Many people want to play with a small flying machine but not to learn to pilot one. We want a caged, hand-controlled mini drone: switch it on, toss it gently, and it hovers indoors, backing away from any hand or wall that comes near. A one-button remote stops it. Players will catch it in the hand, bump it into furniture and drop it, so nobody should be able to put a finger into the blades.

It is sold for ages 14 and up and used in dry rooms. We have our own tooling and assembly lines. It should go together by hand with simple tools, and every unit is test-flown before packing. Customers charge it with the USB Micro-B leads that we already pack with other goods. The remote has a replaceable battery.

| Need | Target or limit |
|---|---|
| Volume | 200,000 sets a year |
| Drone size | within 135 mm across and 60 mm high |
| Flying mass | 40 g at most |
| Hover on one charge | 0.09 h (5.4 min) |
| Supply | 3.7 V nominal; 10.7 W to the motors at full thrust |
| Reaction | backs away from an open hand 50 mm from its rim |
| Guard | a 12 mm rod cannot pass into the cage |
| Catch from above | 15 N on the top |
| Wall | 20 N inward on the rim, blades stay clear |
| Fall | 0.8 m onto a hard floor, then flies on |
| Charging | USB Micro-B plug, pushed in with up to 35 N |
| Remote | within 35 × 25 × 10 mm; 20 N on the button |
| Small batteries | if the remote uses a button or coin cell, UL 4200A: a tool to open, fasteners stay captive |
| Factory cost | aim for USD 8 a set |

---

**Four fixed rotors, not one steered pair**

The drone must move sideways, yet survive being caught and dropped. One coaxial pair of rotors filling the 135 mm limit would have more disc area than four small ones. But it has to tilt, or carry vanes, to move off, and that means actuators and linkages. Four fixed rotors steer by speed alone. The two on each diagonal turn alike and the diagonals turn opposite ways, so their torques cancel and their difference gives yaw.

**Why the cage stops at 120 mm**

Hover power goes with weight to the power 1.5, divided by rotor radius. At the 135 mm limit, the blades could grow from 21.9 to about 24.8 mm radius. The two cage halves, about 11 g, would grow with their area by about 2.8 g. That gives 0.88 × (36.8/34)^1.5 = 0.99: no useful gain, and a wider rim is softer.

So the rim is 120 mm across and the rotor axes lie at radius 33.5. Neighbouring axes are 47.4 mm apart, which leaves 3.5 mm between blade tips. The nearest part of the rim, a column at radius 57.6, is 2.1 mm from the tips.

**Torque without gears**

The mass budget is 34 g: 7 for the cell, 6.7 for the motors, about 11 for the cage and 9 for the rest. I estimate 14.5 g of thrust per rotor at 29,000 rpm, with 0.62 mN·m and 0.72 A. Less a tenth for the cage, four give 52 g, or 1.5 times the weight.

Thrust and torque both follow speed squared. Hovering needs 34/52 of full thrust, so about 23,000 rpm and 0.4 mN·m. A 6 × 15 mm coreless brushed motor gives 0.45 mN·m continuously and 1.0 at peak, so the propeller sits straight on its 0.8 mm shaft. The motor's own bearings take the thrust, 0.14 N.

Brushless motors would last longer, but each needs a six-transistor bridge: 24 transistors instead of four. The USD 8 aim decides for brushed. Full thrust takes 4 × 0.72 A × 3.7 V = 10.7 W.

**A cell sized by the hover**

Four motors at 0.48 A and 0.1 A of electronics make 2.02 A. Over 0.09 h that is 182 mAh. Using four fifths of the charge asks for 227 mAh, so I take a 230 mAh pouch cell, 26 × 17 × 8.5 mm. It is rated at 20 C, or 4.6 A.

**A cage that bends before it breaks**

Both halves are polypropylene. ABS is stiffer, but about 17% denser, which would add nearly 2 g, and it cracks sooner when bent again and again. Polypropylene pays with more deflection, so the shape has to keep the rim off the blades.

The lower frame carries everything: the motor cups, the spokes, the pod ring and, as pegs under the cups, the four feet. The motor spokes are solid bars 3.6 mm wide and 2.9 deep, with a fin underneath. I estimate that 20 N at a motor post closes about 1.6 of the 2.1 mm at the tip.

The upper cage is a shallow dome of 105 mm radius, so a catching hand loads its eight ribs as arches. The four wide ribs have keels. More than 6 mm stays free above the blade tips.

The 12 mm rod sets the ring spacing. The widest gap is 11.2 mm, between two rings of the lower grille. Closer rings would add mass and block air.

**Seeing a hand with two receivers**

Four infrared emitters look out from the rim, 90° apart, and a fifth looks down. A receiver beside each rim emitter would need at least two more wires per spoke. Instead, two receivers on the board, one facing up and one down, take all the reflections. They also read the remote's infrared code, which saves a radio.

Stray light is the danger. Each rim emitter sits in a black sleeve that is shut behind it, with its tip 1.5 mm inside the mouth. The downward one has a shroud that ends 0.1 mm below the board. The pod cover is smoked polycarbonate that passes infrared.

**Board, cell and plug in one pod**

The 29.6 mm board lies level above the cell. A foam cushion, squeezed from 2.5 to 1.75 mm, holds the cell down on a foam pad.

A charging plug pushes the board upward. Two lips of the pod cover, beside the socket, take most of this: about 1 mm² each, so 35/2 = 17.5 MPa. The cover passes the load to two 1.4 mm screws with 3 mm of full thread. With 70 N in one of them, to allow for prying, the thread sees 70/(π × 1.4 × 3) = 5.3 MPa. Polycarbonate yields at about 60 MPa, and in shear at about 35.

Motor leads run in closed arms under the cover's lids. Emitter wires lie in open channel spokes under small tabs. The power switch feeds only the electronics; without logic supply, pull-down resistors keep all motors off.

**A remote that keeps its coin cell**

The remote runs on a CR1220 coin cell. It slides in between the board and a bronze contact soldered to it. Two captive screws close the shell. The board is staked into the top half, so only the cover and the cell come away. The button's cap lies 0.4 mm below the raised parts of its bezel, so a flat surface doesn't press it.

**What 200,000 sets ask of the shapes**

All nine rigid plastic shapes are injection moulded. At an assumed 25 s a shot, 200,000 frames take about 1,400 hours, so one cavity is enough. The frame needs four slides, for the sensor bores. The wire tabs are formed through the channel floor, and the upper cage's rim slots are open at the joint, so neither needs more. The sleeves are cut from heat-shrink tubing, which needs no mould. The contact is stamped; the foams are die-cut.

**Assembly and service**

Motors go into their cups from above and sleeved emitters into the rim from outside. The tested board follows, and the leads are soldered. Then come the cushion, the cell and its plug, and the two pod covers with their two screws. Propellers are pressed on, pip to pip, and four screws close the cage from below. Every drone then has its test flight before it is packed.

To change a cell, the cage comes off, the blades are turned across the arms, and the pod cover lifts past them.

**Check against the brief**

- Volume: met on paper, with one cavity for each cage half.
- Size: met, 121 mm over the sensor sleeves and 53.3 mm high.
- Mass: 34 g by budget, to which the changes to cage, rim, cell and motors will add; to be weighed with them.
- Hover: missed once cage and rim are changed. As drawn it is 0.8 × 0.23/2.02 = 0.091 h, with almost no margin; to be tested. The changes to cage and rim below add weight, and a single gram makes it 0.8 × 0.23/(0.1 + 1.92 × 35/34) = 0.089 h, so the cell has to be sized again. So do the motors: their continuous 0.45 mN·m holds up 52 × 0.45/0.62 = 37.7 g, and less behind closer rings.
- Supply: not shown. As drawn, the estimated currents take 10.7 W at 3.7 V, which is the whole limit; to be worked out again with the motors, and measured.
- Reaction at 50 mm: to be tested.
- Guard: met for the 12 mm rod while the rings keep their shape, 11.2 mm; a hard push on the rod is to be tested. Keeping every finger out of the blades is missed: a child's finger is thinner and could pass. So before release the openings of both cage halves must shrink until a child's test finger can't reach the blades; the ring spacing and the lost thrust have to be worked out.
- Catch, 15 N: to be tested.
- Wall, 20 N: to be tested. About 0.5 mm should remain at the blade, but local stress at the sensor spokes comes near the material's yield.
- Fall: missed by the sums that follow; to be tested once the rim is changed. The fall brings 0.034 × 9.81 × 0.8 = 0.27 J; the rim, which I estimate 20 N moves by 2.9 mm (the motor follows part of the way), stores about 0.03 J. The frame may keep a set. Before release the rim needs a soft bumper, clear of the emitters' light, the sensor spokes more strength and the motor spokes more stiffness: the size limit leaves 7 mm a side, and even if all of it gave way, the fall would press with 0.27/0.007 = 39 N on average. At a motor post as it is, that would close 1.6 × 39/20 = 3.1 mm, and the blade has only 2.1. So bumper and spokes have to be worked out together. The model has neither these nor the closer rings, nor a cell and motors to suit.
- Charging plug, 35 N: holds by the sums above; to be tested.
- Remote: size met, 28.5 × 20.6 × 8.3 mm; 20 N on the button to be tested.
- Small batteries: tool and captive screws are provided; the standard's abuse tests are to be done.
- Cost: not costed. Brushed direct drive, infrared instead of radio and cut sleeves serve it.

Two more trade-offs. At full thrust the cell's plug carries 2.98 A against a rating of 3 A, so full thrust is for bursts only, and motors that draw more will need a stronger plug. Even this current is an estimate, to be measured before the plug is settled. And changing the flight cell takes six screws.

design.py (build123d, millimetres) builds the pieces and their assembly, and ends with product, the parts list, where each made piece names the folder of its shop programs. Its other words: bodies: what moves as one, the first standing still; joins: how the copies of a body hold; joints: a tree, each at 0 in the pose drawn; holds_by: the pair that keeps a setting, or hand, or load; flexible: thin and springy; stops: copies that meet at the end of a range; cables: drawn only; order: each copy with the way it comes from, and how far; show: about six seconds of the product at work; set: formed after fitting; yearly: how many are made in a year; spec: the ratings, loads, sizes and flows of such a product; drives: what moves each axis; balances: it walks, flies, swims or balances. Part 1 of 2:

FILE: design.py
"""Caged hand-controlled mini quadcopter with its one-button infrared remote."""

import math

from build123d import *


# Axes
ROTOR_R = 33.5  # rotor axes from the middle
ROTOR_ANGLES = (45, 135, 225, 315)
ROTOR_HANDS = (1, -1, 1, -1)  # 1: anticlockwise from above
BLADE_ANGLES = (-45, 46, -46, 48)
SENSOR_ANGLES = (0, 90, 180, 270)
SENSOR_Z = 24.2
POD_TURN = ROTOR_ANGLES[0]  # board, cell and belly lie along the first motor arm

# Upper cage
CAGE_R = 60
CAGE_TOP = 53.3
DOME_R = 105  # the dome is part of a sphere
HUB_R = 4.6
RING_RADII = (13.2, 20.7, 29, 40.3, 51.4)
RING_W, RING_T, RING_LAND = 1.5, 0.85, 0.35  # flat on top, bevelled underneath; the first is as deep as the ribs
WIDE_RIB, NARROW_RIB, RIB_T = 3.2, 1.9, 1.2
SPINE_W, SPINE_H = 1.2, 1.8  # under the middle of each wide rib, running out toward the last ring
MESH_CORNER = 1
HOOP_IN, HOOP_EDGE = 58, 1.2  # the upper hoop's edge is rounded
SLOT_TOP, SLOT_W, SLOT_CORNER = 33.1, 34.8, 1
POST_T = 1
POST_FLAT, GUSSET_IN, GUSSET_W = 5.2, 55.8, 1.4  # each sensor post has a flat outside, and a gusset under its wide rib
COLUMN_X, COLUMN_W, COLUMN_D = 58.8, 3, 2.4  # a round column inside each motor post and its lug, 2 clear of the blade
TONGUE_W, TONGUE_T, TONGUE_H = 1.4, 0.8, 1.8  # ties the two at the seam
SEAM_Z = 29.5  # the two cage halves meet here
DIMPLE_R, DIMPLE_DEEP = 1.4, 0.25  # a ball's radius, and how deep it sinks into each wide rib
RIM_BOSS_X, RIM_BOSS_Y, RIM_BOSS_TOP = 57, 4.4, 33.6  # a screw on one side of each sensor, a peg on the other

# Thread-forming screws
SCREW_D, SCREW_HEAD_D, SCREW_HEAD_H = 1.4, 2.66, 1.15
PILOT_D, CLEAR_D, BOSS_D = 1.1, 1.6, 3
BOARD_SCREW_L, RIM_SCREW_L, POD_SCREW_L = 5, 7, 8  # each has two diameters of full thread in its boss

# Lower frame
DECK_Z, KEEL_Z = 18.7, 15.8  # top and bottom of the flat grille
GRILLE_RINGS = ((27.7, 0.75, 0.8), (39.7, 0.9, 2.9), (51, 0.75, 0.8))  # radius, width, depth
RIM_IN, RIM_LOW, RIM_EDGE, RIM_FOOT = 58, 26.5, 27.8, 1.3
POD_R, POD_IN = 16.5, 15.35
ARM_W, ARM_INSIDE, ARM_FLOOR, ARM_SEAM = 4.4, 1.6, 1.6, 0.3
ARM_SOLID, ARM_HOLLOW = 21, 27  # solid at the root, where a landing bends it most; the trough has its depth from here
SWELL_R, SWELL_D, SWELL_H = 27, 5.6, 2.5  # arm and lid swell where the lid's end bears on the arm
SPOKE_W, SPOKE_GROOVE, SPOKE_FLUTE = 3.6, 1.5, 0.5  # a shallow flute runs up the curved underside to the foot of its lug
FIN_W, FIN_H, FIN_FULL, FIN_END = 1.8, 1.6, 49, 55.5  # under the spoke, so that cup and lug give way together at a wall
KNEE_FROM, KNEE_TOP = 48.5, 26  # a rib inside the lug's knee, which ends under the blades
SPOKE_SWEEP = 13  # radius of its underside
MARK_D, MARK_H, MARK_R, BLADE_MARK_R = 1.2, 0.25, 45, 6  # a pip on the anticlockwise propellers, and on the spokes beside their motors
SWEEP_FROM = 49  # the spokes start to rise here
LUG_IN, LUG_OUT, LUG_LOW, LUG_KNEE = 57.7, 59.3, 21.8, 23.1
STUB_R, STUB_H = 39.3, 2  # the small boss outside each cup
CHANNEL_W, CHANNEL_IN, CHANNEL_H, CHANNEL_DEEP, CHANNEL_END = 3.2, 1.6, 2, 1.2, 22.2
KEEPERS = ((23.3, 1), (33.7, -1), (44, 1))  # radius and side of the tabs that keep the sensor wires down
KEEPER_L, KEEPER_REACH, KEEPER_T = 1.6, 1, 0.75
EYE_W, EYE_IN, EYE_TOP = 5.8, 56.8, 27.3  # the lug that holds a sensor sleeve
HEEL_X = 59.1  # from the deep ring outward the channel spoke is as deep as that ring, and runs out under the front of the lug
INSTEP_L, INSTEP_H = 2.2, 0.8  # fills the corner between the two, under the sleeve
PEG_D, PEG_H, PEG_TAB_T, PEG_PLAY = 1.2, 1.8, 1.2, 0.1
CUP_R, CUP_TOP, CUP_LOW = 3.9, 25, 4.6  # wall of 0.7
CUP_BORE, CUP_LAND = 5.9, 2  # a short land grips the foot of the 6 mm can
CUP_RELIEF, CUP_MOUTH, CUP_LEAD_IN = 6.02, 6.28, 0.3  # drafted above it
GRIP_W, GRIP_RAMP, GRIP_DRAFT = 0.4, 0.4, 0.13  # three crush ribs run from the ledge to the mouth, with no undercut
CUP_ROOM, CUP_FLOOR = 5, 5.6  # for the leads, under the can
CUP_WINDOW_W, CUP_WINDOW_IN, CUP_WINDOW_TOP = 2, 1.5, 9.3
FOOT_D, FOOT_ROOT_D = 1.8, 2.2
LEAD_HOLE_R, LEAD_HOLE_L = 28.8, 1.4  # motor leads enter the arm here
EAR_R, EAR_ANGLES, EAR_D = 18.4, (-59, 121), 3.4  # pod screws, in the pod's own frame
LEDGE_IN, LEDGE_LOW, LEDGE_ARC = 14.4, 15.1, 12  # board seat and spigot for the belly
LEDGE_ANGLES = (18, 90, 162, 198, 270)  # between the wire pads, out of the iron's way
BOARD_POST_H, POST_WEB = 4.4, 7
DRAFT = math.tan(math.radians(1))

# Pod cover
COVER_TOP, COVER_FLAT, COVER_FOOT, COVER_STEP, COVER_ARC = 26.6, 9, 15.8, 22.9, 9
COVER_WALL, COVER_EDGE = 1.1, 0.4
VENT_ROWS = ((10.7, 40, 30), (13.5, 26, 0))  # radius, arc, first angle; six in a row
VENT_W = 1.1
LAMP_HOLE = 3.5
LID_TOP, LID_NOSE_R, LID_NOSE_TOP = 23.6, 14.5, 24.3  # the lids over the motor arms
WIRE_NOTCH_W, WIRE_NOTCH_H = 4.6, 1.2
COVER_EAR_H = COVER_STEP - DECK_Z
HOLDER_IN, HOLDER_ANGLES, HOLDER_ARC = 14.2, (79, 94.5, 259, 274.5), 6.5  # hold the board down against the push of the plug
CUP_PLAY = 0.25  # between each lid and its cup

# Belly cover
BELLY_Z, BELLY_R, BELLY_WALL, BELLY_EDGE = 5, 15.9, 0.95, 1.2
SHOULDER_Z, BAY_HALF = 11, 8.8  # switch and sensors open in the shoulders beside the cell
PORT_HALF = 4.2  # the socket reaches the floor in a well of its own, clear of the largest plug
BELLY_EAR_T = 1
SHROUD_D, SHROUD_BORE, SHROUD_GAP = 5, 3.3, 0.1  # shuts the downward emitter in, right up to the board
RECEIVER_WINDOW = 3
BELLY_VENTS, BELLY_VENT_L, BELLY_VENT_W = (-11.5, 11.5), 7, 1.2  # air for the pressure sensor

# Coreless motor 6 x 15
MOTOR_D, MOTOR_L, MOTOR_NOSE = 6, 15, 2.2
SHAFT_D, SHAFT_OUT = 0.8, 4.5
MOTOR_Z = 25.3  # its front face
MOTOR_SEAT = MOTOR_Z - MOTOR_L

# Propeller
PROP_Z, PROP_HUB_D, PROP_HUB_H, PROP_BORE = 26.2, 3.2, 4.6, 0.78
PROP_RING, PROP_RING_Z, PROP_RING_H = 0.74, 2, 0.6  # a ring in the bore that crushes onto the shaft
BLADE = (  # radius; leading edge y, z; trailing edge y, z
    (0.6, 1.1, 3.5, -1.1, 2.3),
    (4.5, 2.1, 3.6, -2.3, 1.9),
    (8.5, 2.6, 3.5, -3.2, 1.6),
    (12.5, 2.9, 3.4, -3.5, 1.7),
    (16.5, 2.7, 3.3, -3, 2.1),
    (20, 2.2, 3.2, -2.2, 2.5),
    (21.9, 1.4, 3, -1.4, 2.7),
)
BLADE_T, BLADE_EDGE = 0.8, 0.55  # thick enough to fill
BLADE_CAMBER = 0.055  # of the chord

# Sensors and lamp: T-1 (3 mm) lamps; the emitters are the kind without a flange
LED_D, LED_FLANGE_D, LED_FLANGE_H, LED_H, LED_PITCH, LED_LEG = 3, 3.8, 1, 5.2, 2.54, 0.5
EMITTER_H, EMITTER_LEGS, EMITTER_X = 4.5, 3.5, 54.5  # the wires are soldered to the last millimetre of the legs
SLEEVE_D, SLEEVE_BORE, SLEEVE_L, SLEEVE_MOUTH = 4.2, 3.1, 10, 60.5
TAIL_W, TAIL_T, TAIL_NECK = 3.9, 1.7, 1  # behind the emitter the sleeve is shrunk and pinched shut over legs and joints
EYE_BORE, EYE_LIP = SLEEVE_D - 0.15, SLEEVE_D - 0.25  # a barb at the inner end bites into the soft sleeve
SLEEVE_X = SLEEVE_MOUTH - SLEEVE_L
STOP_X, STOP_TOP, STOP_T, STOP_ROOT = EMITTER_X - TAIL_NECK, SENSOR_Z - TAIL_T / 2, 1, 2.4  # the flat tail lies on it, and the neck stops against it
LAMP_Z, LAMP_FOOT = 22.2, 1.5  # the legs are bent to feet and soldered on top of the board, so that nothing points at the cell
RECEIVER_L, RECEIVER_W, RECEIVER_H = 3.2, 2.8, 1.4

# Main board, in the pod's own frame
BOARD_R, BOARD_T, BOARD_Z = 14.8, 0.8, 16.7
BOARD_TOP = BOARD_Z + BOARD_T
BOARD_SCREWS = ((7.8, -10.3), (-7.8, 10.3))
SWITCH_AT, SOCKET_AT = (-1.8, 11.7), (0, -12.6)
DOWN_EMITTER_AT, DOWN_EMITTER_TURN, DOWN_EMITTER_Z = (5.3, 11.6), -25, 16
DOWN_RECEIVER_AT, DOWN_RECEIVER_TURN = (-6.9, -11), -33
UP_RECEIVER_AT = (0, 4.2)
MOTOR_PADS = ((13.3, 0), (0, 9), (-13.3, 0), (0, -9))  # middle of each pair
SENSOR_PAD_R, SENSOR_PAD_ANGLES = 13.3, (-36, 36, 144, 216)
PAD_PITCH, WIRE_HOLE = 1.8, 0.6
PLUG_R, PLUG_ANGLE = 9.6, -18  # the cell's socket
NOTCH_IN, NOTCH_W, NOTCH_CORNER = 13.2, 4, 1  # its plug comes up through here
LED_HOLE = 0.9

# Slide switch SPDT 8.5 x 3.7
SWITCH_L, SWITCH_W, SWITCH_H = 8.5, 3.7, 3.5
SWITCH_PITCH, SWITCH_HOLE, SWITCH_TRAVEL = 2.5, 0.9, 2
LEVER_L, LEVER_W, LEVER_OUT = 1.5, 1.5, 4

# USB Micro-B socket, upright: the mouth is the standard's 6.9 x 1.85
SOCKET_L, SOCKET_W, SOCKET_H, SOCKET_MOUTH = 7.5, 2.45, 11.5, (6.9, 1.85)
SOCKET_PINS = ((-1.3, 0.22), (-0.65, -0.78), (0, 0.22), (0.65, -0.78), (1.3, 0.22))  # 1 (+5 V) to 5 (ground), looking into the mouth with its wide side up
SOCKET_HOLES = [(SOCKET_AT[0] + x, SOCKET_AT[1] - y) for x, y in SOCKET_PINS]  # it hangs under the board, turned over about x
SOCKET_LEGS, SOCKET_PIN_HOLE, SOCKET_LEG_HOLE = 3.575, 0.44, 1.35

# The cell's keyed connector, 1.2 pitch, mated from above: the sizes of Molex Pico-EZmate 78171 and 78172
HEADER_L, HEADER_W, HEADER_H, HEADER_FLOOR, HEADER_WALL = 4.5, 4.2, 1.4, 0.3, 0.5
PLUG_PITCH, PLUG_H, PLUG_KEY, PLUG_GRIP = 1.2, 1.25, 0.7, 0.02

# Flight cell and its foam pads: 3.5 cm3 of pouch at 245 Wh/l hold 230 mAh
CELL_L, CELL_W, CELL_T, CELL_X = 26, 17, 8.5, 0.4
CELL_HEAD_L, CELL_HEAD_W, CELL_HEAD_T = 2, 12, 5
PAD_L, PAD_W, PAD_T, PAD_CORNER = 18, 12, 0.5, 1.5
CUSHION_T = 2.5  # squeezed by 30% between cell and board, and drawn as it is when free
CELL_Z = BELLY_Z + BELLY_WALL + PAD_T

# Remote: +x points to its tip
REMOTE_AT, REMOTE_TURN = (72.9, -3.6), -128
REMOTE_SEAM = 3.6
REMOTE_WAIST = (REMOTE_SEAM, 10.3, 18.2)  # height, radius of the round end, reach of the tip
REMOTE_LOWER = ((0, 8.3, 12.6), (1.2, 9.5, 16.2), (2.4, 10.1, 17.7), REMOTE_WAIST)
REMOTE_LOWER_ROOM = ((1, 7.7, 11.4), (1.9, 8.6, 14.6), (2.9, 9.1, 16.4), (4.4, 9.3, 17.2))
REMOTE_UPPER = (REMOTE_WAIST, (4.8, 10.15, 17.7), (6, 9.8, 16), (7, 9.4, 12.9), (7.7, 8.9, 9.1))
REMOTE_UPPER_ROOM = ((3.2, 9.35, 17.3), (4.3, 9.25, 16.8), (5.2, 9, 15.2), (6.1, 8.6, 12.3), (6.8, 8, 8.4))
REMOTE_SLIM = 0.025  # how the sides draw in toward the tip
BEZEL_R, BEZEL_TOP, BEZEL_STEP = 8.6, 8, 0.3  # four of its eight segments stand proud
REMOTE_LIP, REMOTE_REBATE = ((3.5, 9.75, 17.6), (4.2, 9.7, 17.5)), ((3.2, 9.83, 17.7), (4.25, 9.75, 17.55))  # a stepped seam along both sides
LIP_FROM = 2.6  # from the middle line
REMOTE_WINDOW_X, REMOTE_WINDOW_D = 14.6, 2.7  # over the lamp that shows a press
BEAM_X, BEAM_L, BEAM_W, BEAM_H, BEAM_LENS = 14.8, 1.4, 3.2, 1.2, 1.1  # the emitter lies under the board and looks along the tip
BEAM_SLOT = 2.2  # it shines through the nose, under the seam
REMOTE_SCREWS, REMOTE_SCREW_SEAT = (9.6, -7.9), 1.4  # one at each end of the cell
CAPTIVE_L, CAPTIVE_NECK_D, CAPTIVE_HEAD_D, CAPTIVE_HEAD_H = 5, 1, 2.5, 0.8  # necked up to the seam
THROAT_D, THROAT_L = 1.2, 0.9  # the thread cuts its way through once, and then can't fall back out
REMOTE_PILOT_L = REMOTE_SCREW_SEAT + CAPTIVE_L + 0.55 - REMOTE_SEAM  # the pilots run on past the screws' tips, into the roof
REMOTE_PEGS, REMOTE_PEG_D = ((-2.6, 7.6), (-2.6, -7.6)), 1.2
STAKE_D, STAKE_H = 2.2, 0.4  # their heads keep board and button in the top when the cell is changed
REMOTE_BOARD, REMOTE_BOSS_HOLE = (8.7, 16.4), 3.3  # radius and reach of the board, and its holes for the screws' bosses
REMOTE_BOARD_TOP = REMOTE_SEAM + BOARD_T
BUTTON_D, BUTTON_TOP, BUTTON_FLANGE_D, BUTTON_FLANGE_T, BUTTON_PLAY = 9.8, 7.9, 11.6, 0.9, 0.2
BUTTON_PIN, BUTTON_RIB = 2.4, 0.9
BUTTON_LIFT = 0.3  # room over the flange, so that the shells never hold the switch down
TACT_W, TACT_BODY_H, TACT_H, TACT_KEY_D, TACT_TRAVEL = 5.1, 1.1, 1.5, 2, 0.25
BUTTON_Z = REMOTE_BOARD_TOP + TACT_H
COIN_D, COIN_H, COIN_POLE_D, COIN_X = 12.5, 2, 9.8, 0.9  # IEC CR1220

# The coin cell's contact: a bridge on two legs. The cell slides in from behind and rides up its finger
CONTACT_T, CONTACT_BEND_R, CONTACT_GAP = 0.2, 0.6, 2.3
CONTACT_HALF, CONTACT_LEG_W, CONTACT_TAB_W, CONTACT_TAB_L, CONTACT_HOLE = 6.5, 4, 1.2, 1.3, 1.4
CONTACT_BACK, CONTACT_BACK_W, CONTACT_SHOULDER = -5.5, 5.6, 5.4
CONTACT_STOP, CONTACT_STOP_W, CONTACT_STOP_H = 6.4, 2, 1.7  # the cell slides up to this tab
FINGER_ROOT, FINGER_L, FINGER_W, FINGER_SLOT = -3.8, 4.3, 2.4, 0.5
FINGER_RISE, FINGER_FREE = 4, 6  # degrees as fitted, and further when free: 0.45 at its tip
CONTACT_Z = REMOTE_SEAM - CONTACT_GAP - CONTACT_T
CONTACT_HOLES = [(COIN_X, side * (CONTACT_HALF + CONTACT_T / 2)) for side in (1, -1)]

WIRE_D, CELL_WIRE_D = 0.5, 0.7
UP = (Align.CENTER, Align.CENTER, Align.MIN)
DOWN = (Align.CENTER, Align.CENTER, Align.MAX)
OUTWARD = (Align.MIN, Align.CENTER, Align.MIN)


def polar(r, angle):
    return r * math.cos(math.radians(angle)), r * math.sin(math.radians(angle))


def section(points, plane=Plane.XZ):
    """A closed outline. A point with a third number is reached along an arc of that radius, clockwise if positive."""
    with BuildSketch(plane) as sketch:
        with BuildLine():
            for a, b in zip(points, points[1:] + points[:1]):
                if len(b) > 2:
                    RadiusArc(a[:2], b[:2], b[2])
                else:
                    Line(a[:2], b)
        make_face()
    return sketch.sketch


def core_pin(d, depth):
    """A drafted hole that has its size halfway down. Its mouth is at z = 0."""
    with BuildPart() as pin:
        Cone((d + DRAFT * depth) / 2, (d - DRAFT * depth) / 2, depth, align=UP)
    return pin.part


def dome(r, below=0.0):
    """The point of the upper cage's sphere at a radius, or so far below it."""
    return r, CAGE_TOP - DOME_R + math.sqrt(DOME_R**2 - r**2) - below


def cage_skin():
    """The upper cage's outer line, from the top down to the seam."""
    return [dome(0), (*dome(CAGE_R - 0.8), DOME_R), (CAGE_R - 0.25, SLOT_TOP + 1, HOOP_EDGE), (CAGE_R - 0.15, SLOT_TOP), (CAGE_R, SEAM_Z)]


def cage_ribs():
    with BuildSketch() as ribs:
        Rectangle(2 * CAGE_R, WIDE_RIB)
        Rectangle(WIDE_RIB, 2 * CAGE_R)
        with PolarLocations(RING_RADII[0], 4, ROTOR_ANGLES[0]):
            Rectangle(CAGE_R - RING_RADII[0], NARROW_RIB, align=(Align.MIN, Align.CENTER))
    return ribs.sketch


def cage_openings():
    with BuildSketch() as mesh:
        Circle(HOOP_IN)
        for r in reversed(RING_RADII):
            Circle(r + RING_W / 2, mode=Mode.SUBTRACT)
            Circle(r - RING_W / 2)
        Circle(HUB_R, mode=Mode.SUBTRACT)
        add(cage_ribs(), mode=Mode.SUBTRACT)
        fillet(mesh.vertices(), MESH_CORNER)
    return mesh.sketch


def rib_keels():
    """The ribs and the hub are deeper than the rings, and each wide rib has a keel."""
    with BuildPart() as keels:
        extrude(offset(cage_ribs(), 0.1, kind=Kind.INTERSECTION, mode=Mode.PRIVATE), CAGE_TOP)
        Cylinder(HUB_R + 1, CAGE_TOP, align=UP)
        end = HOOP_IN + 1
        revolve(section([dome(0, 0.15), (*dome(end, 0.15), DOME_R), dome(end, RIB_T), (*dome(HUB_R - 1, RIB_T), -DOME_R), (0, dome(HUB_R - 1, RIB_T)[1])]), Axis.Z, mode=Mode.INTERSECT)
        full, last = RING_RADII[2], RING_RADII[-1]
        keel = section([dome(0, RING_LAND), (*dome(last, RING_LAND), DOME_R), dome(last, RIB_T - 0.1), (*dome(full, RIB_T + SPINE_H), -DOME_R), (*dome(0, RIB_T + SPINE_H), -DOME_R)])
        with PolarLocations(0, 4):
            add(extrude(keel, SPINE_W / 2, both=True, mode=Mode.PRIVATE))
    return keels.part


def rim_slot():
    with BuildPart() as slot:
        with BuildSketch(Plane.YZ.offset(CAGE_R - 8)):
            with Locations((0, SLOT_TOP)):
                RectangleRounded(SLOT_W, 8, SLOT_CORNER, align=(Align.CENTER, Align.MAX))
        extrude(amount=10)
    return slot.part


def rim_bosses():
    """Two bosses behind a sensor post, each tied to the post and the hoop, with the post's gusset between them and its flat outside."""
    with BuildPart() as bosses:
        with BuildSketch(Plane.XY.offset(SEAM_Z)):
            with Locations((RIM_BOSS_X, RIM_BOSS_Y), (RIM_BOSS_X, -RIM_BOSS_Y)):
                Circle(BOSS_D / 2)
                Rectangle(CAGE_R - RIM_BOSS_X - 0.95, BOSS_D - 0.6, align=(Align.MIN, Align.CENTER))
        extrude(amount=dome(HOOP_IN + 1, 0.5)[1] - SEAM_Z, taper=-1)
        with Locations((0, 0, RIM_BOSS_TOP)):
            Cylinder(HOOP_IN, 5, align=UP, mode=Mode.SUBTRACT)
        for side, d in ((1, PILOT_D), (-1, PEG_D + 2 * PEG_PLAY)):
            with Locations((RIM_BOSS_X, side * RIM_BOSS_Y, SEAM_Z)):
                add(core_pin(d, RIM_BOSS_TOP - SEAM_Z), mode=Mode.SUBTRACT)
        outer = CAGE_R - 0.7
        with BuildPart():
            extrude(section([(GUSSET_IN + 0.1, SEAM_Z), (outer, SEAM_Z), (outer, SLOT_TOP + 1), dome(HOOP_IN, 0.6), dome(GUSSET_IN - 2, 0.6), (GUSSET_IN, SLOT_TOP + 1.5)]), GUSSET_W, both=True)
            wide = GUSSET_W / 2 + DRAFT * (CAGE_TOP - SEAM_Z)
            extrude(section([(-GUSSET_W / 2, SEAM_Z), (GUSSET_W / 2, SEAM_Z), (wide, CAGE_TOP), (-wide, CAGE_TOP)], Plane.YZ), CAGE_R, dir=(1, 0, 0), mode=Mode.INTERSECT)
        extrude(section([(outer, SEAM_Z), (CAGE_R + 0.1, SEAM_Z), (CAGE_R - 0.05, SLOT_TOP), (CAGE_R - 0.4, SLOT_TOP + 0.8), (outer, SLOT_TOP + 0.8)]), POST_FLAT / 2, both=True)
    return bosses.part


def column(z, height, taper):
    """The round column inside a motor post or its lug, from one level up or down to another."""
    with BuildPart() as post:
        with BuildSketch(Plane.XY.offset(z)), Locations((COLUMN_X, 0)):
            SlotOverall(COLUMN_W, COLUMN_D, rotation=90)
        extrude(amount=height, taper=taper)
        split(bisect_by=Plane.YZ.offset(LUG_OUT - 0.1), keep=Keep.BOTTOM)
    return post.part


def motor_post():
    """A column that runs up into the narrow rib's end."""
    with BuildPart() as post:
        add(column(SEAM_Z, dome(HOOP_IN - 1)[1] - SEAM_Z, -0.6))
        extrude(section([(HOOP_IN - 1, SEAM_Z), (CAGE_R, SEAM_Z), dome(CAGE_R, 0.4), dome(HOOP_IN - 1, 0.4)]), COLUMN_W, both=True, mode=Mode.INTERSECT)
    return post.part


def tongue(play=0.0):
    """The tongue on a motor lug, or with play its socket in the post."""
    with BuildPart() as peg:
        with BuildSketch(Plane.XY.offset(SEAM_Z)), Locations((COLUMN_X, 0)):
            SlotOverall(TONGUE_W + 2 * play, TONGUE_T + 2 * play, rotation=90)
        extrude(amount=TONGUE_H + 3 * play, taper=1)
    return peg.part


def cage_dimples():
    with BuildPart() as dimples:
        for r, angle in zip((RING_RADII[3], RING_RADII[2]) * 2, SENSOR_ANGLES):
            with Locations((*polar(r, angle), dome(r)[1] + DIMPLE_R - DIMPLE_DEEP)):
                Sphere(DIMPLE_R, rotation=(90, 0, 0))
    return dimples.part


def make_upper_cage():
    inside = [(CAGE_R - POST_T, SEAM_Z), (CAGE_R - POST_T - 0.15, SLOT_TOP + 0.6), dome(HOOP_IN - 0.1, RING_T)]
    for r in reversed(RING_RADII):
        root, deep = RING_W / 2 + 0.05, RIB_T - 0.05 if r == RING_RADII[0] else RING_T
        inside += [(*dome(r + root, RING_LAND), -DOME_R), dome(r + RING_W / 4, deep), dome(r - RING_W / 4, deep), dome(r - root, RING_LAND)]
    inside += [(*dome(0, RING_LAND), -DOME_R)]
    with BuildPart() as cage:
        revolve(section(cage_skin() + inside, Plane.XZ.rotated((0, 0, 22.5))), Axis.Z)
        add(rib_keels())
        extrude(cage_openings(), CAGE_TOP + 1, mode=Mode.SUBTRACT)
        with PolarLocations(0, 8, 22.5):
            add(rim_slot(), mode=Mode.SUBTRACT)
        with PolarLocations(0, 4):
            add(rim_bosses())
        with PolarLocations(0, 4, ROTOR_ANGLES[0]):
            add(motor_post())
            add(tongue(PEG_PLAY), mode=Mode.SUBTRACT)
        add(cage_dimples(), mode=Mode.SUBTRACT)
    return cage.part


def tapered(width):
    """The end view of a spoke that narrows downward from the seam, for draft."""
    low = width / 2 - 0.7 * DRAFT * (SEAM_Z - KEEL_Z)
    return section([(-width / 2, SEAM_Z), (width / 2, SEAM_Z), (low, KEEL_Z), (-low, KEEL_Z)], Plane.YZ)


def spoke_line(knee, below=0.0):
    """The top of a spoke from where it starts to rise to its lug, or a line so far below it."""
    return [(SWEEP_FROM, DECK_Z - below), (LUG_IN, knee - below, -16)]


def motor_spoke():
    """From a cup out and up to the rim: a bar with a fin under it that ends in a fluted lug, with its column and tongue."""
    start = ROTOR_R + CUP_R - 0.6
    with BuildPart() as spoke:
        extrude(section([(start, DECK_Z), *spoke_line(LUG_KNEE), (LUG_IN + 0.2, SEAM_Z), (LUG_OUT + 0.1, SEAM_Z), (LUG_OUT, LUG_LOW),
                         (SWEEP_FROM - 0.5, KEEL_Z, SPOKE_SWEEP), (start, KEEL_Z)]), SPOKE_W, both=True)
        extrude(tapered(SPOKE_W), CAGE_R, dir=(1, 0, 0), mode=Mode.INTERSECT)
        add(column(SEAM_Z, LUG_LOW - SEAM_Z, -1))
        extrude(section([(FIN_END + 0.5, KEEL_Z - 1), (FIN_END + 0.5, DECK_Z + SPOKE_FLUTE), (LUG_OUT + 0.1, LUG_LOW + SPOKE_FLUTE + 0.3, -SPOKE_SWEEP), (CAGE_R, KEEL_Z - 1)]),
                SPOKE_GROOVE / 2, both=True, mode=Mode.SUBTRACT)
        with BuildPart():
            low = KEEL_Z - FIN_H
            extrude(section([(start, DECK_Z), (FIN_END, DECK_Z), (FIN_FULL, low, SPOKE_SWEEP), (start, low)]), FIN_W, both=True)
            extrude(section([(KNEE_FROM, DECK_Z), (LUG_IN + 0.2, KNEE_TOP, -SPOKE_SWEEP - 3), (LUG_IN + 0.2, LUG_KNEE - 0.5), (FIN_END - 1, DECK_Z)]), FIN_W, both=True)
            side = [(FIN_W / 2 - 0.1, low), (FIN_W / 2, DECK_Z), (FIN_W / 2 - 0.15, KNEE_TOP)]
            extrude(section(side + [(-y, z) for y, z in reversed(side)], Plane.YZ), CAGE_R, dir=(1, 0, 0), mode=Mode.INTERSECT)
        with Locations((STUB_R, 0, DECK_Z)):
            Cone(BOSS_D / 2, BOSS_D / 2 - DRAFT * STUB_H, STUB_H, align=UP)
            Box(STUB_R - start, BOSS_D - 1, STUB_H, align=(Align.MAX, Align.CENTER, Align.MIN))
        add(tongue())
        chamfer(spoke.edges().group_by(Axis.Z)[-1], 0.2)
    return spoke.part


def motor_arm():
    """The arm from the pod to a cup, and the cup's outside with its peg foot."""
    lean = 0.7 * DRAFT
    with BuildPart() as arm:
        with Locations((POD_R - 0.8, 0, KEEL_Z)):
            Box(ROTOR_R - POD_R - 1, ARM_W, DECK_Z - KEEL_Z, align=OUTWARD)
        chamfer(arm.edges().filter_by(Axis.X).group_by(Axis.Z)[-1], ARM_SEAM)
        with BuildSketch(Plane.XY.offset(KEEL_Z)):
            SlotCenterPoint(((SWELL_R + ROTOR_R) / 2, 0), (SWELL_R, 0), SWELL_D)
        extrude(amount=DECK_Z - KEEL_Z)
        revolve(section([(0, 0), (FOOT_D / 2 - 0.4, 0), (FOOT_D / 2, 0.4, -0.4), (FOOT_ROOT_D / 2, CUP_LOW), (CUP_R - 1.2, CUP_LOW),
                         (CUP_R - lean * (DECK_Z - CUP_LOW - 1.1), CUP_LOW + 1.1, -1.1), (CUP_R, DECK_Z),
                         (CUP_R - lean * (CUP_TOP - DECK_Z), CUP_TOP), (0, CUP_TOP)], Plane.XZ.shift_origin((ROTOR_R, 0, 0))), Axis((ROTOR_R, 0, 0), (0, 0, 1)))
    return arm.part


def crush_rib():
    grip, root, mouth = CUP_BORE / 2 + 0.02, CUP_MOUTH / 2 + 0.1, CUP_TOP - CUP_LEAD_IN
    wide = GRIP_W / 2 + DRAFT * (mouth - MOTOR_SEAT)
    with BuildPart() as rib:
        extrude(section([(root, mouth), (grip, mouth - GRIP_RAMP), (grip - GRIP_DRAFT, MOTOR_SEAT), (root, MOTOR_SEAT)]), 1, both=True)
        extrude(section([(-GRIP_W / 2, mouth), (GRIP_W / 2, mouth), (wide, MOTOR_SEAT), (-wide, MOTOR_SEAT)], Plane.YZ), CUP_R, dir=(1, 0, 0), mode=Mode.INTERSECT)
    return rib.part


def motor_room():
    """What is hollow from above in a motor arm: the can's seat with its lead-in, ribs and ledge, and the way of the leads."""
    with BuildPart() as room:
        land, mouth, grip = MOTOR_SEAT + CUP_LAND, CUP_TOP - CUP_LEAD_IN, CUP_BORE / 2
        bore = [(0, CUP_FLOOR), (CUP_ROOM / 2 - 0.15, CUP_FLOOR), (CUP_ROOM / 2, MOTOR_SEAT), (grip, MOTOR_SEAT), (grip + DRAFT * CUP_LAND, land),
                (CUP_RELIEF / 2, land + GRIP_RAMP), (CUP_MOUTH / 2, mouth), ((CUP_MOUTH + CUP_LEAD_IN) / 2, CUP_TOP), (0, CUP_TOP)]
        revolve(section(bore, Plane((ROTOR_R, 0, 0), x_dir=(-1, 0, 0), z_dir=(0, 1, 0))), Axis((ROTOR_R, 0, 0), (0, 0, 1)))
        with Locations((ROTOR_R, 0, 0)), PolarLocations(0, 3, 60):
            add(crush_rib(), mode=Mode.SUBTRACT)
        hole, end, floor = LEAD_HOLE_R - LEAD_HOLE_L / 2, LEAD_HOLE_R + LEAD_HOLE_L / 2, KEEL_Z + ARM_FLOOR
        extrude(section([(ARM_SOLID, DECK_Z), (end, DECK_Z), (end - 0.05, KEEL_Z), (hole + 0.05, KEEL_Z), (hole, floor), (ARM_HOLLOW, floor)]), ARM_INSIDE / 2, both=True)
        with Locations((STUB_R, 0, KEEL_Z + 1.5)):
            Cone(PILOT_D / 2, PILOT_D / 2 + 0.1, DECK_Z + STUB_H - KEEL_Z - 1.5, align=UP)
    return room.part


def cup_windows():
    with BuildPart() as windows:
        with Locations((ROTOR_R, 0, CUP_LOW - 0.5)), PolarLocations(CUP_WINDOW_IN + 1.5, 3, 180):
            with BuildSketch(*Locations((0, 0)).locations):
                Rectangle(3, CUP_WINDOW_W)
        extrude(amount=CUP_WINDOW_TOP - CUP_LOW + 0.5, taper=1)
    return windows.part


def sensor_spoke():
    """From the pod to the rim: the wire channel's outside with its keepers, the sleeve's eye and stop, and the tabs for screw and peg."""
    half, low, ring = EYE_W / 2, SENSOR_Z - EYE_W / 2, GRILLE_RINGS[1][0]
    with BuildPart() as spoke:
        extrude(section([(-half - 0.06, EYE_TOP), (half + 0.06, EYE_TOP), (half, low + 1.6), (half - 1.6, low, 1.6), (1.6 - half, low), (-half, low + 1.6, 1.6)],
                        Plane.YZ.offset(EYE_IN - 0.2)), LUG_OUT - EYE_IN + 0.4, dir=(1, 0, 0))
        extrude(section([(EYE_IN, KEEL_Z), (LUG_OUT - 0.1, KEEL_Z), (LUG_OUT + 0.1, SEAM_Z), (EYE_IN + 0.1, SEAM_Z), (EYE_IN, low)]), EYE_W, both=True, mode=Mode.INTERSECT)
        with BuildPart():
            extrude(section([(POD_R - 0.8, DECK_Z), *spoke_line(CHANNEL_END), (HEEL_X, CHANNEL_END), (HEEL_X, low), (SWEEP_FROM - 0.5, KEEL_Z, SPOKE_SWEEP), (ring, KEEL_Z),
                             (ring, DECK_Z - CHANNEL_H), (POD_R - 0.8, DECK_Z - CHANNEL_H)]), CHANNEL_W, both=True)
            extrude(section([(EYE_IN - INSTEP_L, low - 1.2), (EYE_IN + 0.1, low + INSTEP_H), (EYE_IN + 0.1, low - 1.2)]), CHANNEL_W, both=True)
            flank = [(CHANNEL_W / 2 + DRAFT * (z - DECK_Z), z) for z in (KEEL_Z, CHANNEL_END)]
            extrude(section(flank + [(-y, z) for y, z in reversed(flank)], Plane.YZ), CAGE_R, dir=(1, 0, 0), mode=Mode.INTERSECT)
        for r, side in KEEPERS:
            with Locations((r, side * (CHANNEL_W / 2 + CHANNEL_IN / 2 - KEEPER_REACH) / 2, DECK_Z)):
                Box(KEEPER_L, (CHANNEL_W - CHANNEL_IN) / 2 + KEEPER_REACH, KEEPER_T, align=UP)
        with BuildPart():
            extrude(section([(STOP_X - STOP_ROOT, DECK_Z), (STOP_X - STOP_T, STOP_TOP), (STOP_X, STOP_TOP), (STOP_X + 0.1, DECK_Z)]), CHANNEL_W, both=True)
            extrude(section([(-CHANNEL_W / 2 + 0.1, DECK_Z), (CHANNEL_W / 2 - 0.1, DECK_Z), (CHANNEL_W / 2 - 0.3, STOP_TOP), (0.3 - CHANNEL_W / 2, STOP_TOP)], Plane.YZ),
                    CAGE_R, dir=(1, 0, 0), mode=Mode.INTERSECT)
        for side, bottom in ((1, RIM_LOW), (-1, SEAM_Z - PEG_TAB_T)):
            with BuildSketch(Plane.XY.offset(bottom)):
                with Locations((RIM_BOSS_X, side * RIM_BOSS_Y)):
                    Circle(BOSS_D / 2 + 0.1)
                    Rectangle(RIM_IN - RIM_BOSS_X + 0.4, BOSS_D + 0.2, align=(Align.MIN, Align.CENTER))
            extrude(amount=SEAM_Z - bottom)
        with Locations((RIM_BOSS_X, -RIM_BOSS_Y, SEAM_Z)):
            Cylinder(PEG_D / 2, PEG_H, align=UP)
        chamfer(spoke.edges().group_by(Axis.Z)[-1], 0.2)
    return spoke.part


def wire_channel():
    with BuildPart() as channel:
        end = STOP_X - STOP_ROOT
        extrude(section([(POD_IN - 0.2, DECK_Z - CHANNEL_DEEP), (end - 0.4, DECK_Z - CHANNEL_DEEP), (end, DECK_Z), (end, CHANNEL_END), (SWEEP_FROM - 2, CHANNEL_END),
                         (SWEEP_FROM - 2, DECK_Z), (POD_IN - 0.2, DECK_Z)]), CHANNEL_IN / 2, both=True)
    return channel.part


def keeper_windows():
    """Each keeper's underside is formed through the channel's floor."""
    with BuildPart() as windows:
        with Locations(*[(r, side * (CHANNEL_IN - KEEPER_REACH) / 2, DECK_Z) for r, side in KEEPERS]):
            Box(KEEPER_L, KEEPER_REACH, CHANNEL_H + 1, align=DOWN)
    return windows.part


def sleeve_bore():
    with BuildPart() as bore:
        wall = [(EYE_IN - 1, 0), (EYE_IN - 1, EYE_LIP / 2), (EYE_IN, EYE_LIP / 2), (EYE_IN + 0.5, EYE_BORE / 2), (LUG_OUT - 0.3, EYE_BORE / 2),
                (LUG_OUT + 0.1, EYE_BORE / 2 + 0.15), (CAGE_R + 1, EYE_BORE / 2 + 0.15), (CAGE_R + 1, 0)]
        revolve(section([(x, SENSOR_Z + r) for x, r in wall]), Axis((0, 0, SENSOR_Z), (1, 0, 0)))
    return bore.part


def ears():
    """The two lugs outside the pod wall that the pod screws pass."""
    with BuildSketch() as lugs:
        with PolarLocations(EAR_R, 2, EAR_ANGLES[0]):
            Circle(EAR_D / 2)
            Rectangle(EAR_R - POD_R + 0.6, EAR_D, align=(Align.MAX, Align.CENTER))
    return lugs.sketch


def board_seat():
    """Ledges, screw posts and ears of the frame's middle ring, in the pod's own frame."""
    with BuildPart() as seat:
        for angle in LEDGE_ANGLES:
            revolve(section([(LEDGE_IN, BOARD_Z), (LEDGE_IN, LEDGE_LOW), (POD_IN - 0.2, LEDGE_LOW), (POD_IN, KEEL_Z), (POD_IN + 0.3, KEEL_Z), (POD_IN + 0.3, BOARD_Z)],
                            Plane.XZ.rotated((0, 0, angle - LEDGE_ARC / 2))), Axis.Z, LEDGE_ARC)
        for x, y in BOARD_SCREWS:
            r, half = math.hypot(x, y), BOSS_D / 2 - 0.1
            web = [(r, -half), (POD_IN, -POST_WEB / 2), (POD_IN, POST_WEB / 2), (r, half)]
            extrude(section(web, Plane.XY.offset(KEEL_Z).rotated((0, 0, math.degrees(math.atan2(y, x))))), BOARD_Z - KEEL_Z, dir=(0, 0, 1))
            with Locations((x, y, BOARD_Z)):
                Cone(BOSS_D / 2 - DRAFT * BOARD_POST_H, BOSS_D / 2, BOARD_POST_H, align=DOWN)
                add(core_pin(PILOT_D, BOARD_POST_H), rotation=(180, 0, 0), mode=Mode.SUBTRACT)
        extrude(Pos(0, 0, KEEL_Z) * ears(), DECK_Z - KEEL_Z)
        with Locations((0, 0, KEEL_Z)), PolarLocations(EAR_R, 2, EAR_ANGLES[0]):
            Cylinder(CLEAR_D / 2, DECK_Z - KEEL_Z, align=UP, mode=Mode.SUBTRACT)
    return seat.part


def make_lower_frame():
    with BuildPart() as frame:
        revolve(section([(RIM_IN, SEAM_Z), (CAGE_R, SEAM_Z), (CAGE_R, RIM_EDGE), (RIM_IN + RIM_FOOT, RIM_LOW), (RIM_IN, RIM_LOW)]), Axis.Z)
        for r, width, depth in (*GRILLE_RINGS, ((POD_R + POD_IN) / 2, POD_R - POD_IN, DECK_Z - KEEL_Z)):
            with BuildSketch(Plane.XY.offset(DECK_Z)):
                Circle(r + width / 2)
                Circle(r - width / 2, mode=Mode.SUBTRACT)
            extrude(amount=-depth)
        add(board_seat(), rotation=(0, 0, POD_TURN))
        with PolarLocations(0, 4, ROTOR_ANGLES[0]):
            add(motor_arm())
            add(motor_spoke())
            add(motor_room(), mode=Mode.SUBTRACT)
            add(cup_windows(), mode=Mode.SUBTRACT)
        with Locations((0, 0, DECK_Z)), PolarLocations(MARK_R, 2, ROTOR_ANGLES[0]):
            Cone(MARK_D / 2 + 0.1, MARK_D / 2, MARK_H, align=UP)
        with PolarLocations(0, 4, SENSOR_ANGLES[0]):
            add(sensor_spoke())
            add(wire_channel(), mode=Mode.SUBTRACT)
            add(keeper_windows(), mode=Mode.SUBTRACT)
            add(sleeve_bore(), mode=Mode.SUBTRACT)
            with Locations((RIM_BOSS_X, RIM_BOSS_Y, SEAM_Z)):
                Cylinder(CLEAR_D / 2, SEAM_Z - RIM_LOW, align=DOWN, mode=Mode.SUBTRACT)
    return frame.part


def cover_room():
    """The inside of the pod cover and of its four lids, with the notches for the sensor wires."""
    with BuildPart() as room:
        revolve(section([(0, DECK_Z), (0, COVER_TOP - COVER_WALL), (COVER_FLAT, COVER_TOP - COVER_WALL), (POD_R - COVER_WALL - 0.15, COVER_STEP - COVER_WALL, COVER_ARC - COVER_WALL),
                         (POD_R - COVER_WALL, DECK_Z)]), Axis.Z)
        half, roof = ARM_W / 2 - COVER_WALL, LID_TOP - COVER_WALL
        for angle in (0, 90):
            extrude(section([(-half, DECK_Z), (half, DECK_Z), (half - 0.1, roof), (0.1 - half, roof)], Plane.YZ.rotated((0, 0, angle))), ROTOR_R, both=True)
        with Locations((0, 0, DECK_Z)), PolarLocations(POD_R - 0.5, 4, 45):
            Box(2.4, WIRE_NOTCH_W - 0.6, WIRE_NOTCH_H, align=UP)
    return room.part


def arm_lid():
    half, end = ARM_W / 2, ROTOR_R - CUP_R + 0.25
    with BuildPart() as lid:
        extrude(section([(LID_NOSE_R, DECK_Z), (LID_NOSE_R, LID_NOSE_TOP), (POD_R - 0.7, LID_NOSE_TOP), (POD_R + 2, LID_TOP), (end - 0.1, LID_TOP), (end, DECK_Z)]), half, both=True)
        extrude(section([(-half, DECK_Z), (half, DECK_Z), (half - 0.12, LID_NOSE_TOP), (0.12 - half, LID_NOSE_TOP)], Plane.YZ), ROTOR_R, dir=(1, 0, 0), mode=Mode.INTERSECT)
        fillet(lid.edges().filter_by(lambda edge: edge.center().Z >= LID_TOP - 0.01 and abs(edge.center().Y) > 1), COVER_EDGE)
        with Locations((SWELL_R, 0, DECK_Z)):
            Cone(SWELL_D / 2, half + 0.15, SWELL_H, align=UP)
        with Locations((ROTOR_R, 0, DECK_Z)):
            Cone(CUP_R + CUP_PLAY, CUP_R + CUP_PLAY + 0.1, LID_NOSE_TOP - DECK_Z, align=UP, mode=Mode.SUBTRACT)  # the four cups locate the cover
    return lid.part


def make_pod_cover():
    with BuildPart() as cover:
        revolve(section([(0, DECK_Z), (0, COVER_TOP), (COVER_FLAT, COVER_TOP), (COVER_FOOT, COVER_STEP, COVER_ARC), (POD_R - 0.1 - COVER_EDGE, COVER_STEP),
                         (POD_R - 0.1, COVER_STEP - COVER_EDGE, COVER_EDGE), (POD_R, DECK_Z)]), Axis.Z)
        with PolarLocations(0, 4):
            add(arm_lid())
        extrude(Pos(0, 0, DECK_Z) * ears(), COVER_EAR_H, taper=1)
        add(cover_room(), mode=Mode.SUBTRACT)
        holder = [(HOLDER_IN, BOARD_TOP), (POD_IN - 0.2, BOARD_TOP), (POD_IN - 0.15, DECK_Z), (POD_IN + 0.3, DECK_Z), (POD_IN + 0.3, COVER_STEP - 0.4), (HOLDER_IN - 0.1, COVER_STEP + 0.4)]
        for angle in HOLDER_ANGLES:
            revolve(section(holder, Plane.XZ.rotated((0, 0, angle))), Axis.Z, HOLDER_ARC)
        with Locations((0, 0, DECK_Z)), PolarLocations(EAR_R, 2, EAR_ANGLES[0]):
            Cylinder(PILOT_D / 2 + 0.05, COVER_EAR_H, align=UP, mode=Mode.SUBTRACT)
        with BuildSketch(Plane.XY.offset(COVER_TOP)):
            Circle(LAMP_HOLE / 2)
            for r, arc, first in VENT_ROWS:
                with BuildLine(mode=Mode.PRIVATE) as middle:
                    CenterArc((0, 0), r, -arc / 2, arc)
                with PolarLocations(0, 6, first - POD_TURN):
                    SlotArc(middle.edges()[0], VENT_W)
        extrude(amount=COVER_STEP - COVER_TOP - 0.5, mode=Mode.SUBTRACT)
    return cover.part


def belly_body(wall):
    """The belly's outside, or with a wall its inside: a round tub whose two sides are raised beside the cell, but for the socket's well."""
    top = KEEL_Z + (1 if wall else 0)
    with BuildPart() as body:
        with Locations((0, 0, BELLY_Z + wall)):
            Cone(BELLY_R - wall, BELLY_R - wall + (POD_R - 0.1 - BELLY_R) * (top - BELLY_Z - wall) / (KEEL_Z - BELLY_Z - wall), top - BELLY_Z - wall, align=UP)
        x, y, shoulder = PORT_HALF + BELLY_WALL - wall, BAY_HALF + BELLY_WALL - wall, SHOULDER_Z + wall
        with BuildPart(mode=Mode.SUBTRACT):
            for side in (1, -1):
                extrude(section([(side * y, BELLY_Z - 1), (side * (y + 0.15), shoulder), (side * 2 * POD_R, shoulder), (side * 2 * POD_R, BELLY_Z - 1)], Plane.YZ), POD_R + 1, both=True)
            extrude(section([(-x, BELLY_Z - 1), (x, BELLY_Z - 1), (x + 0.15, shoulder), (-x - 0.15, shoulder)]), 2 * POD_R, dir=(0, -1, 0), mode=Mode.SUBTRACT)
        fillet(body.edges().group_by(Axis.Z)[0], BELLY_EDGE - wall / 1.5)
    return body.part


def make_belly_cover():
    floor = BELLY_Z + BELLY_WALL
    with BuildPart() as belly:
        add(belly_body(0))
        extrude(Pos(0, 0, KEEL_Z) * ears(), -BELLY_EAR_T)
        add(belly_body(BELLY_WALL), mode=Mode.SUBTRACT)
        for side in (1, -1):
            end = CELL_L / 2 + side * CELL_X + 0.4
            with Locations(Location((side * end, 0, floor), (0, 0, 90 - 90 * side))):
                Box(BELLY_R - 0.4 - end, BELLY_WALL, 3, align=OUTWARD)  # keeps the cell in the middle
        top = BOARD_Z - SHROUD_GAP
        with Locations(Location((*DOWN_EMITTER_AT, SHOULDER_Z + 0.5), (0, 0, 90 + DOWN_EMITTER_TURN))):
            Cone(SHROUD_D / 2 + 0.08, SHROUD_D / 2, top - SHOULDER_Z - 0.5, align=UP)
            Box(SHROUD_D / 2 + 0.5, SHROUD_BORE, KEEL_Z - SHOULDER_Z - 1.5, align=OUTWARD)  # ties the shroud to the wall
        with Locations((*DOWN_EMITTER_AT, SHOULDER_Z)):
            Cone(SHROUD_BORE / 2 - 0.05, SHROUD_BORE / 2 + 0.05, top - SHOULDER_Z, align=UP, mode=Mode.SUBTRACT)
        with BuildSketch(Plane.XY.offset(SHOULDER_Z)):
            with Locations(SWITCH_AT):
                RectangleRounded(LEVER_L + SWITCH_TRAVEL + 1, LEVER_W + 1, 0.4)
            with Locations((DOWN_RECEIVER_AT[0], DOWN_RECEIVER_AT[1] - 0.6)):
                Circle(RECEIVER_WINDOW / 2)
        extrude(amount=BELLY_WALL, mode=Mode.SUBTRACT)
        with BuildSketch(Plane.XY.offset(BELLY_Z)):
            with Locations(*[(x, 0) for x in BELLY_VENTS]):
                SlotOverall(BELLY_VENT_L, BELLY_VENT_W, rotation=90)
            with Locations(SOCKET_AT):
                RectangleRounded(SOCKET_L + 0.5, SOCKET_W + 0.55, 0.5)  # USB Micro-B
        extrude(amount=BELLY_WALL + BELLY_EDGE, mode=Mode.SUBTRACT)  # through the floor and the fillet inside it
        with Locations((0, 0, KEEL_Z)), PolarLocations(EAR_R, 2, EAR_ANGLES[0]):
            Cylinder(CLEAR_D / 2, BELLY_EAR_T, align=DOWN, mode=Mode.SUBTRACT)
    return belly.part


def blade_section(r, lead_y, lead_z, trail_y, trail_z):
    middle, crown = (lead_y + trail_y) / 2, (lead_z + trail_z) / 2 + BLADE_CAMBER * abs(lead_y - trail_y)
    with BuildSketch(Plane.YZ.offset(r)) as sketch:
        with BuildLine():
            for side in (1, -1):
                Spline((lead_y, lead_z + side * BLADE_EDGE / 2), (middle, crown + side * BLADE_T / 2), (trail_y, trail_z + side * BLADE_EDGE / 2))
            for y, z in ((lead_y, lead_z), (trail_y, trail_z)):
                Line((y, z - BLADE_EDGE / 2), (y, z + BLADE_EDGE / 2))
        make_face()
    return sketch.sketch


def propeller(hand):
    with BuildPart() as blade:
        loft([blade_section(r, hand * a, b, hand * c, d) for r, a, b, c, d in BLADE])
        if hand > 0:
            _, lead_y, lead_z, trail_y, trail_z = BLADE[1]
            with Locations((BLADE_MARK_R, 0, (lead_z + trail_z) / 2 + BLADE_CAMBER * (lead_y - trail_y))):
                Cone(MARK_D / 2 + 0.1, MARK_D / 2, BLADE_T / 2 + MARK_H, align=UP)
    hub = PROP_HUB_D / 2
    with BuildPart() as prop:
        revolve(section([(0, 0), (hub - 0.3, 0), (hub, 1.7), (hub, PROP_HUB_H - 0.6), (hub - 0.6, PROP_HUB_H, -0.6), (0, PROP_HUB_H)]), Axis.Z)
        with PolarLocations(0, 2):
            add(blade.part)
        bore, deep = PROP_BORE / 2, MOTOR_Z + SHAFT_OUT - PROP_Z
        ring = [(bore, PROP_RING_Z - PROP_RING_H / 2), (PROP_RING / 2, PROP_RING_Z), (bore, PROP_RING_Z + PROP_RING_H / 2)]
        revolve(section([(0, 0), (bore + 0.2, 0), (bore, 0.3), *ring, (bore, deep), (0, deep)]), Axis.Z, mode=Mode.SUBTRACT)
    return prop.part


def make_propeller_ccw():
    return propeller(1)


def make_propeller_cw():
    return propeller(-1)

def make_sensor_sleeve():
    """Black heat-shrink sleeving as it sits: open in front, and shut light-tight behind the emitter."""
    base = EMITTER_X - SLEEVE_X
    with BuildPart() as sleeve:
        with BuildSketch() as tail:
            Ellipse(TAIL_W / 2, TAIL_T / 2)
        extrude(amount=base - TAIL_NECK)
        with BuildSketch(Plane.XY.offset(base - TAIL_NECK)):
            add(tail.sketch)
        with BuildSketch(Plane.XY.offset(base)):
            Circle(SLEEVE_D / 2)
        loft()
        with Locations((0, 0, base)):
            Cylinder(SLEEVE_D / 2, SLEEVE_L - base, align=UP)
            Cylinder(SLEEVE_BORE / 2, SLEEVE_L - base, align=UP, mode=Mode.SUBTRACT)
        with GridLocations(LED_PITCH, 0, 2, 1):
            Box(LED_LEG, LED_LEG, base, align=UP, mode=Mode.SUBTRACT)
    return sleeve.part


def foam(thickness):
    with BuildPart() as pad:
        with BuildSketch():
            RectangleRounded(PAD_L, PAD_W, PAD_CORNER)
        extrude(amount=thickness)
    return pad.part


def make_foam_pad():
    return foam(PAD_T)


def make_foam_cushion():
    return foam(CUSHION_T)


def pair(at, angle, pitch):
    """Two places a pitch apart on a line through a point."""
    dx, dy = polar(pitch / 2, angle)
    return (at[0] - dx, at[1] - dy), (at[0] + dx, at[1] + dy)


MOTOR_HOLES = [pair(at, 90 * k + 90, PAD_PITCH) for k, at in enumerate(MOTOR_PADS)]
SENSOR_HOLES = [pair(polar(SENSOR_PAD_R, angle), angle + 90, PAD_PITCH) for angle in SENSOR_PAD_ANGLES]


def make_main_board():
    holes = (
        (CLEAR_D, BOARD_SCREWS),
        (WIRE_HOLE, [at for two in MOTOR_HOLES + SENSOR_HOLES for at in two]),
        (LED_HOLE, pair(DOWN_EMITTER_AT, DOWN_EMITTER_TURN, LED_PITCH)),
        (SWITCH_HOLE, (SWITCH_AT, *pair(SWITCH_AT, 0, 2 * SWITCH_PITCH))),
        (SOCKET_LEG_HOLE, pair(SOCKET_AT, 0, 2 * SOCKET_LEGS)),
        (SOCKET_PIN_HOLE, SOCKET_HOLES),
    )
    with BuildPart() as board:
        with BuildSketch():
            Circle(BOARD_R)
            with PolarLocations(NOTCH_IN, 1, PLUG_ANGLE):
                RectangleRounded(NOTCH_W, NOTCH_W, NOTCH_CORNER, align=(Align.MIN, Align.CENTER), mode=Mode.SUBTRACT)
            for d, places in holes:
                with Locations(*places):
                    Circle(d / 2, mode=Mode.SUBTRACT)
        extrude(amount=BOARD_T)
    return board.part


def teardrop(z, radius, reach):
    """The remote's outline at one height: round behind, drawn out to a tip in front."""
    slim = REMOTE_SLIM * (reach - radius)
    points = [(c * (radius + (reach - radius) * max(c, 0) ** 0.8), s * radius * (1 - slim * max(c, 0) ** 2)) for c, s in (polar(1, 18 * k + 180) for k in range(20))]
    with BuildSketch(Plane.XY.offset(z)) as sketch:
        with BuildLine():
            add(Edge.make_spline(points, periodic=True, parameters=list(range(21))))
        make_face()
    return sketch.sketch


def pebble(levels):
    with BuildPart() as body:
        loft([teardrop(*level) for level in levels])
    return body.part


def beside_the_middle(levels, half):
    """A pebble without its middle strip."""
    with BuildPart() as sides:
        add(pebble(levels))
        Box(3 * REMOTE_WAIST[2], 2 * half, 3 * REMOTE_SEAM, mode=Mode.SUBTRACT)
    return sides.part


def remote_lower_fittings():
    """The cell's well, with gaps for the contact and the staked heads, and the screws' bosses, standing on the floor."""
    with BuildPart() as fittings:
        with BuildSketch(Plane.XY.offset(0.5)):
            with Locations(*[(x, 0) for x in REMOTE_SCREWS]):
                Circle(BOSS_D / 2 + 0.9)
            with Locations((COIN_X, 0)):
                Circle(COIN_D / 2 + 1.25)
                Circle(COIN_D / 2 + 0.3, mode=Mode.SUBTRACT)
                Rectangle(CONTACT_STOP + CONTACT_T + 0.2, CONTACT_STOP_W + 0.6, align=(Align.MIN, Align.CENTER), mode=Mode.SUBTRACT)
            first, last = REMOTE_PEGS[0][0] - STAKE_D / 2 - 0.3, COIN_X + CONTACT_LEG_W / 2 + 0.5
            with Locations(((first + last) / 2, 0)):
                Rectangle(last - first, 2 * COIN_D, mode=Mode.SUBTRACT)
        extrude(amount=REMOTE_SEAM - 0.5)
        with Locations(*[(x, 0, REMOTE_SCREW_SEAT + THROAT_L) for x in REMOTE_SCREWS]):
            Cylinder(CLEAR_D / 2, REMOTE_SEAM, align=UP, mode=Mode.SUBTRACT)
    return fittings.part


def beam_room():
    """The emitter's pocket in the nose, and the slot that it shines through."""
    with BuildPart() as room:
        with BuildSketch(Plane.XY.offset(REMOTE_SEAM - BEAM_H - 0.15)), Locations((BEAM_X, 0)):
            Rectangle(BEAM_L + 0.4, BEAM_W + 0.4)
            Rectangle(REMOTE_WAIST[2] - BEAM_X + 0.5, BEAM_SLOT, align=(Align.MIN, Align.CENTER))
        extrude(amount=BEAM_H + 0.5, taper=-3)
    return room.part


def remote_lower_room():
    with BuildPart() as room:
        add(pebble(REMOTE_LOWER_ROOM))
        add(remote_lower_fittings(), mode=Mode.SUBTRACT)
        add(beam_room())
    return room.part


def make_remote_bottom():
    with BuildPart() as shell:
        add(pebble(REMOTE_LOWER))
        add(beside_the_middle(REMOTE_LIP, LIP_FROM))
        add(remote_lower_room(), mode=Mode.SUBTRACT)
        with Locations(*[(x, 0, 0) for x in REMOTE_SCREWS]):
            Cylinder(CAPTIVE_HEAD_D / 2 + 0.15, REMOTE_SCREW_SEAT, align=UP, mode=Mode.SUBTRACT)
            Cylinder(THROAT_D / 2, REMOTE_SCREW_SEAT + THROAT_L, align=UP, mode=Mode.SUBTRACT)
    return shell.part


def remote_upper_fittings(staked):
    """Two posts whose pegs are staked under the board, and the screws' bosses, each with two shoulders."""
    roof = REMOTE_UPPER_ROOM[-1][0] + 0.2
    with BuildPart() as fittings:
        for x, y in REMOTE_PEGS:
            with Locations(Location((x, y, REMOTE_BOARD_TOP), (0, 0, math.degrees(math.atan2(y, x))))):
                Box(2.6, 2.2, roof - REMOTE_BOARD_TOP, align=UP)
                Cylinder(REMOTE_PEG_D / 2, BOARD_T, align=DOWN)
            with Locations((x, y, REMOTE_SEAM)):
                if staked:
                    Cylinder(STAKE_D / 2, STAKE_H, align=DOWN)
                else:
                    Cylinder(REMOTE_PEG_D / 2, STAKE_H * (STAKE_D / REMOTE_PEG_D) ** 2, align=DOWN)
        for x in REMOTE_SCREWS:
            with Locations((x, 0, REMOTE_SEAM)):
                Cone(BOSS_D / 2 - 0.05, BOSS_D / 2 + 0.05, roof - REMOTE_SEAM, align=UP)
            with Locations((x, 0, REMOTE_BOARD_TOP)):
                Box(BELLY_WALL, BOSS_D + 2, roof - REMOTE_BOARD_TOP, align=UP)
            with Locations((x, 0, REMOTE_SEAM)):
                Cylinder(PILOT_D / 2, REMOTE_PILOT_L, align=UP, mode=Mode.SUBTRACT)
    return fittings.part


def remote_upper_room():
    with BuildPart() as room:
        add(pebble(REMOTE_UPPER_ROOM))
        add(beside_the_middle(REMOTE_REBATE, LIP_FROM - 0.2))
        with Locations((0, 0, BUTTON_Z)):
            Cylinder(BUTTON_FLANGE_D / 2 + 2 * BUTTON_PLAY, BUTTON_FLANGE_T + BUTTON_LIFT, align=UP)
        with Locations(*[(x, 0, REMOTE_SEAM) for x in REMOTE_SCREWS]):
            Cylinder(PILOT_D / 2, REMOTE_PILOT_L, align=UP)
    return room.part


def make_remote_top(staked=True):
    with BuildPart() as shell:
        add(pebble(REMOTE_UPPER))
        with Locations((0, 0, REMOTE_UPPER[-1][0])):
            Cone(BEZEL_R + 0.1, BEZEL_R, BEZEL_TOP - REMOTE_UPPER[-1][0], align=UP)
        for k in range(4):
            revolve(section([(BUTTON_D / 2 + 0.6, BEZEL_TOP), (BEZEL_R - 0.1, BEZEL_TOP), (BEZEL_R - 0.3, BEZEL_TOP + BEZEL_STEP), (BUTTON_D / 2 + 0.8, BEZEL_TOP + BEZEL_STEP)],
                            Plane.XZ.rotated((0, 0, 90 * k + 22.5))), Axis.Z, 45)
        add(remote_upper_room(), mode=Mode.SUBTRACT)
        add(remote_upper_fittings(staked))
        with Locations((0, 0, REMOTE_BOARD_TOP)):
            Cylinder(BUTTON_D / 2 + BUTTON_PLAY, BUTTON_TOP, align=UP, mode=Mode.SUBTRACT)
            with Locations((REMOTE_WINDOW_X, 0)):
                Cylinder(REMOTE_WINDOW_D / 2, BUTTON_TOP, align=UP, mode=Mode.SUBTRACT)
    return shell.part
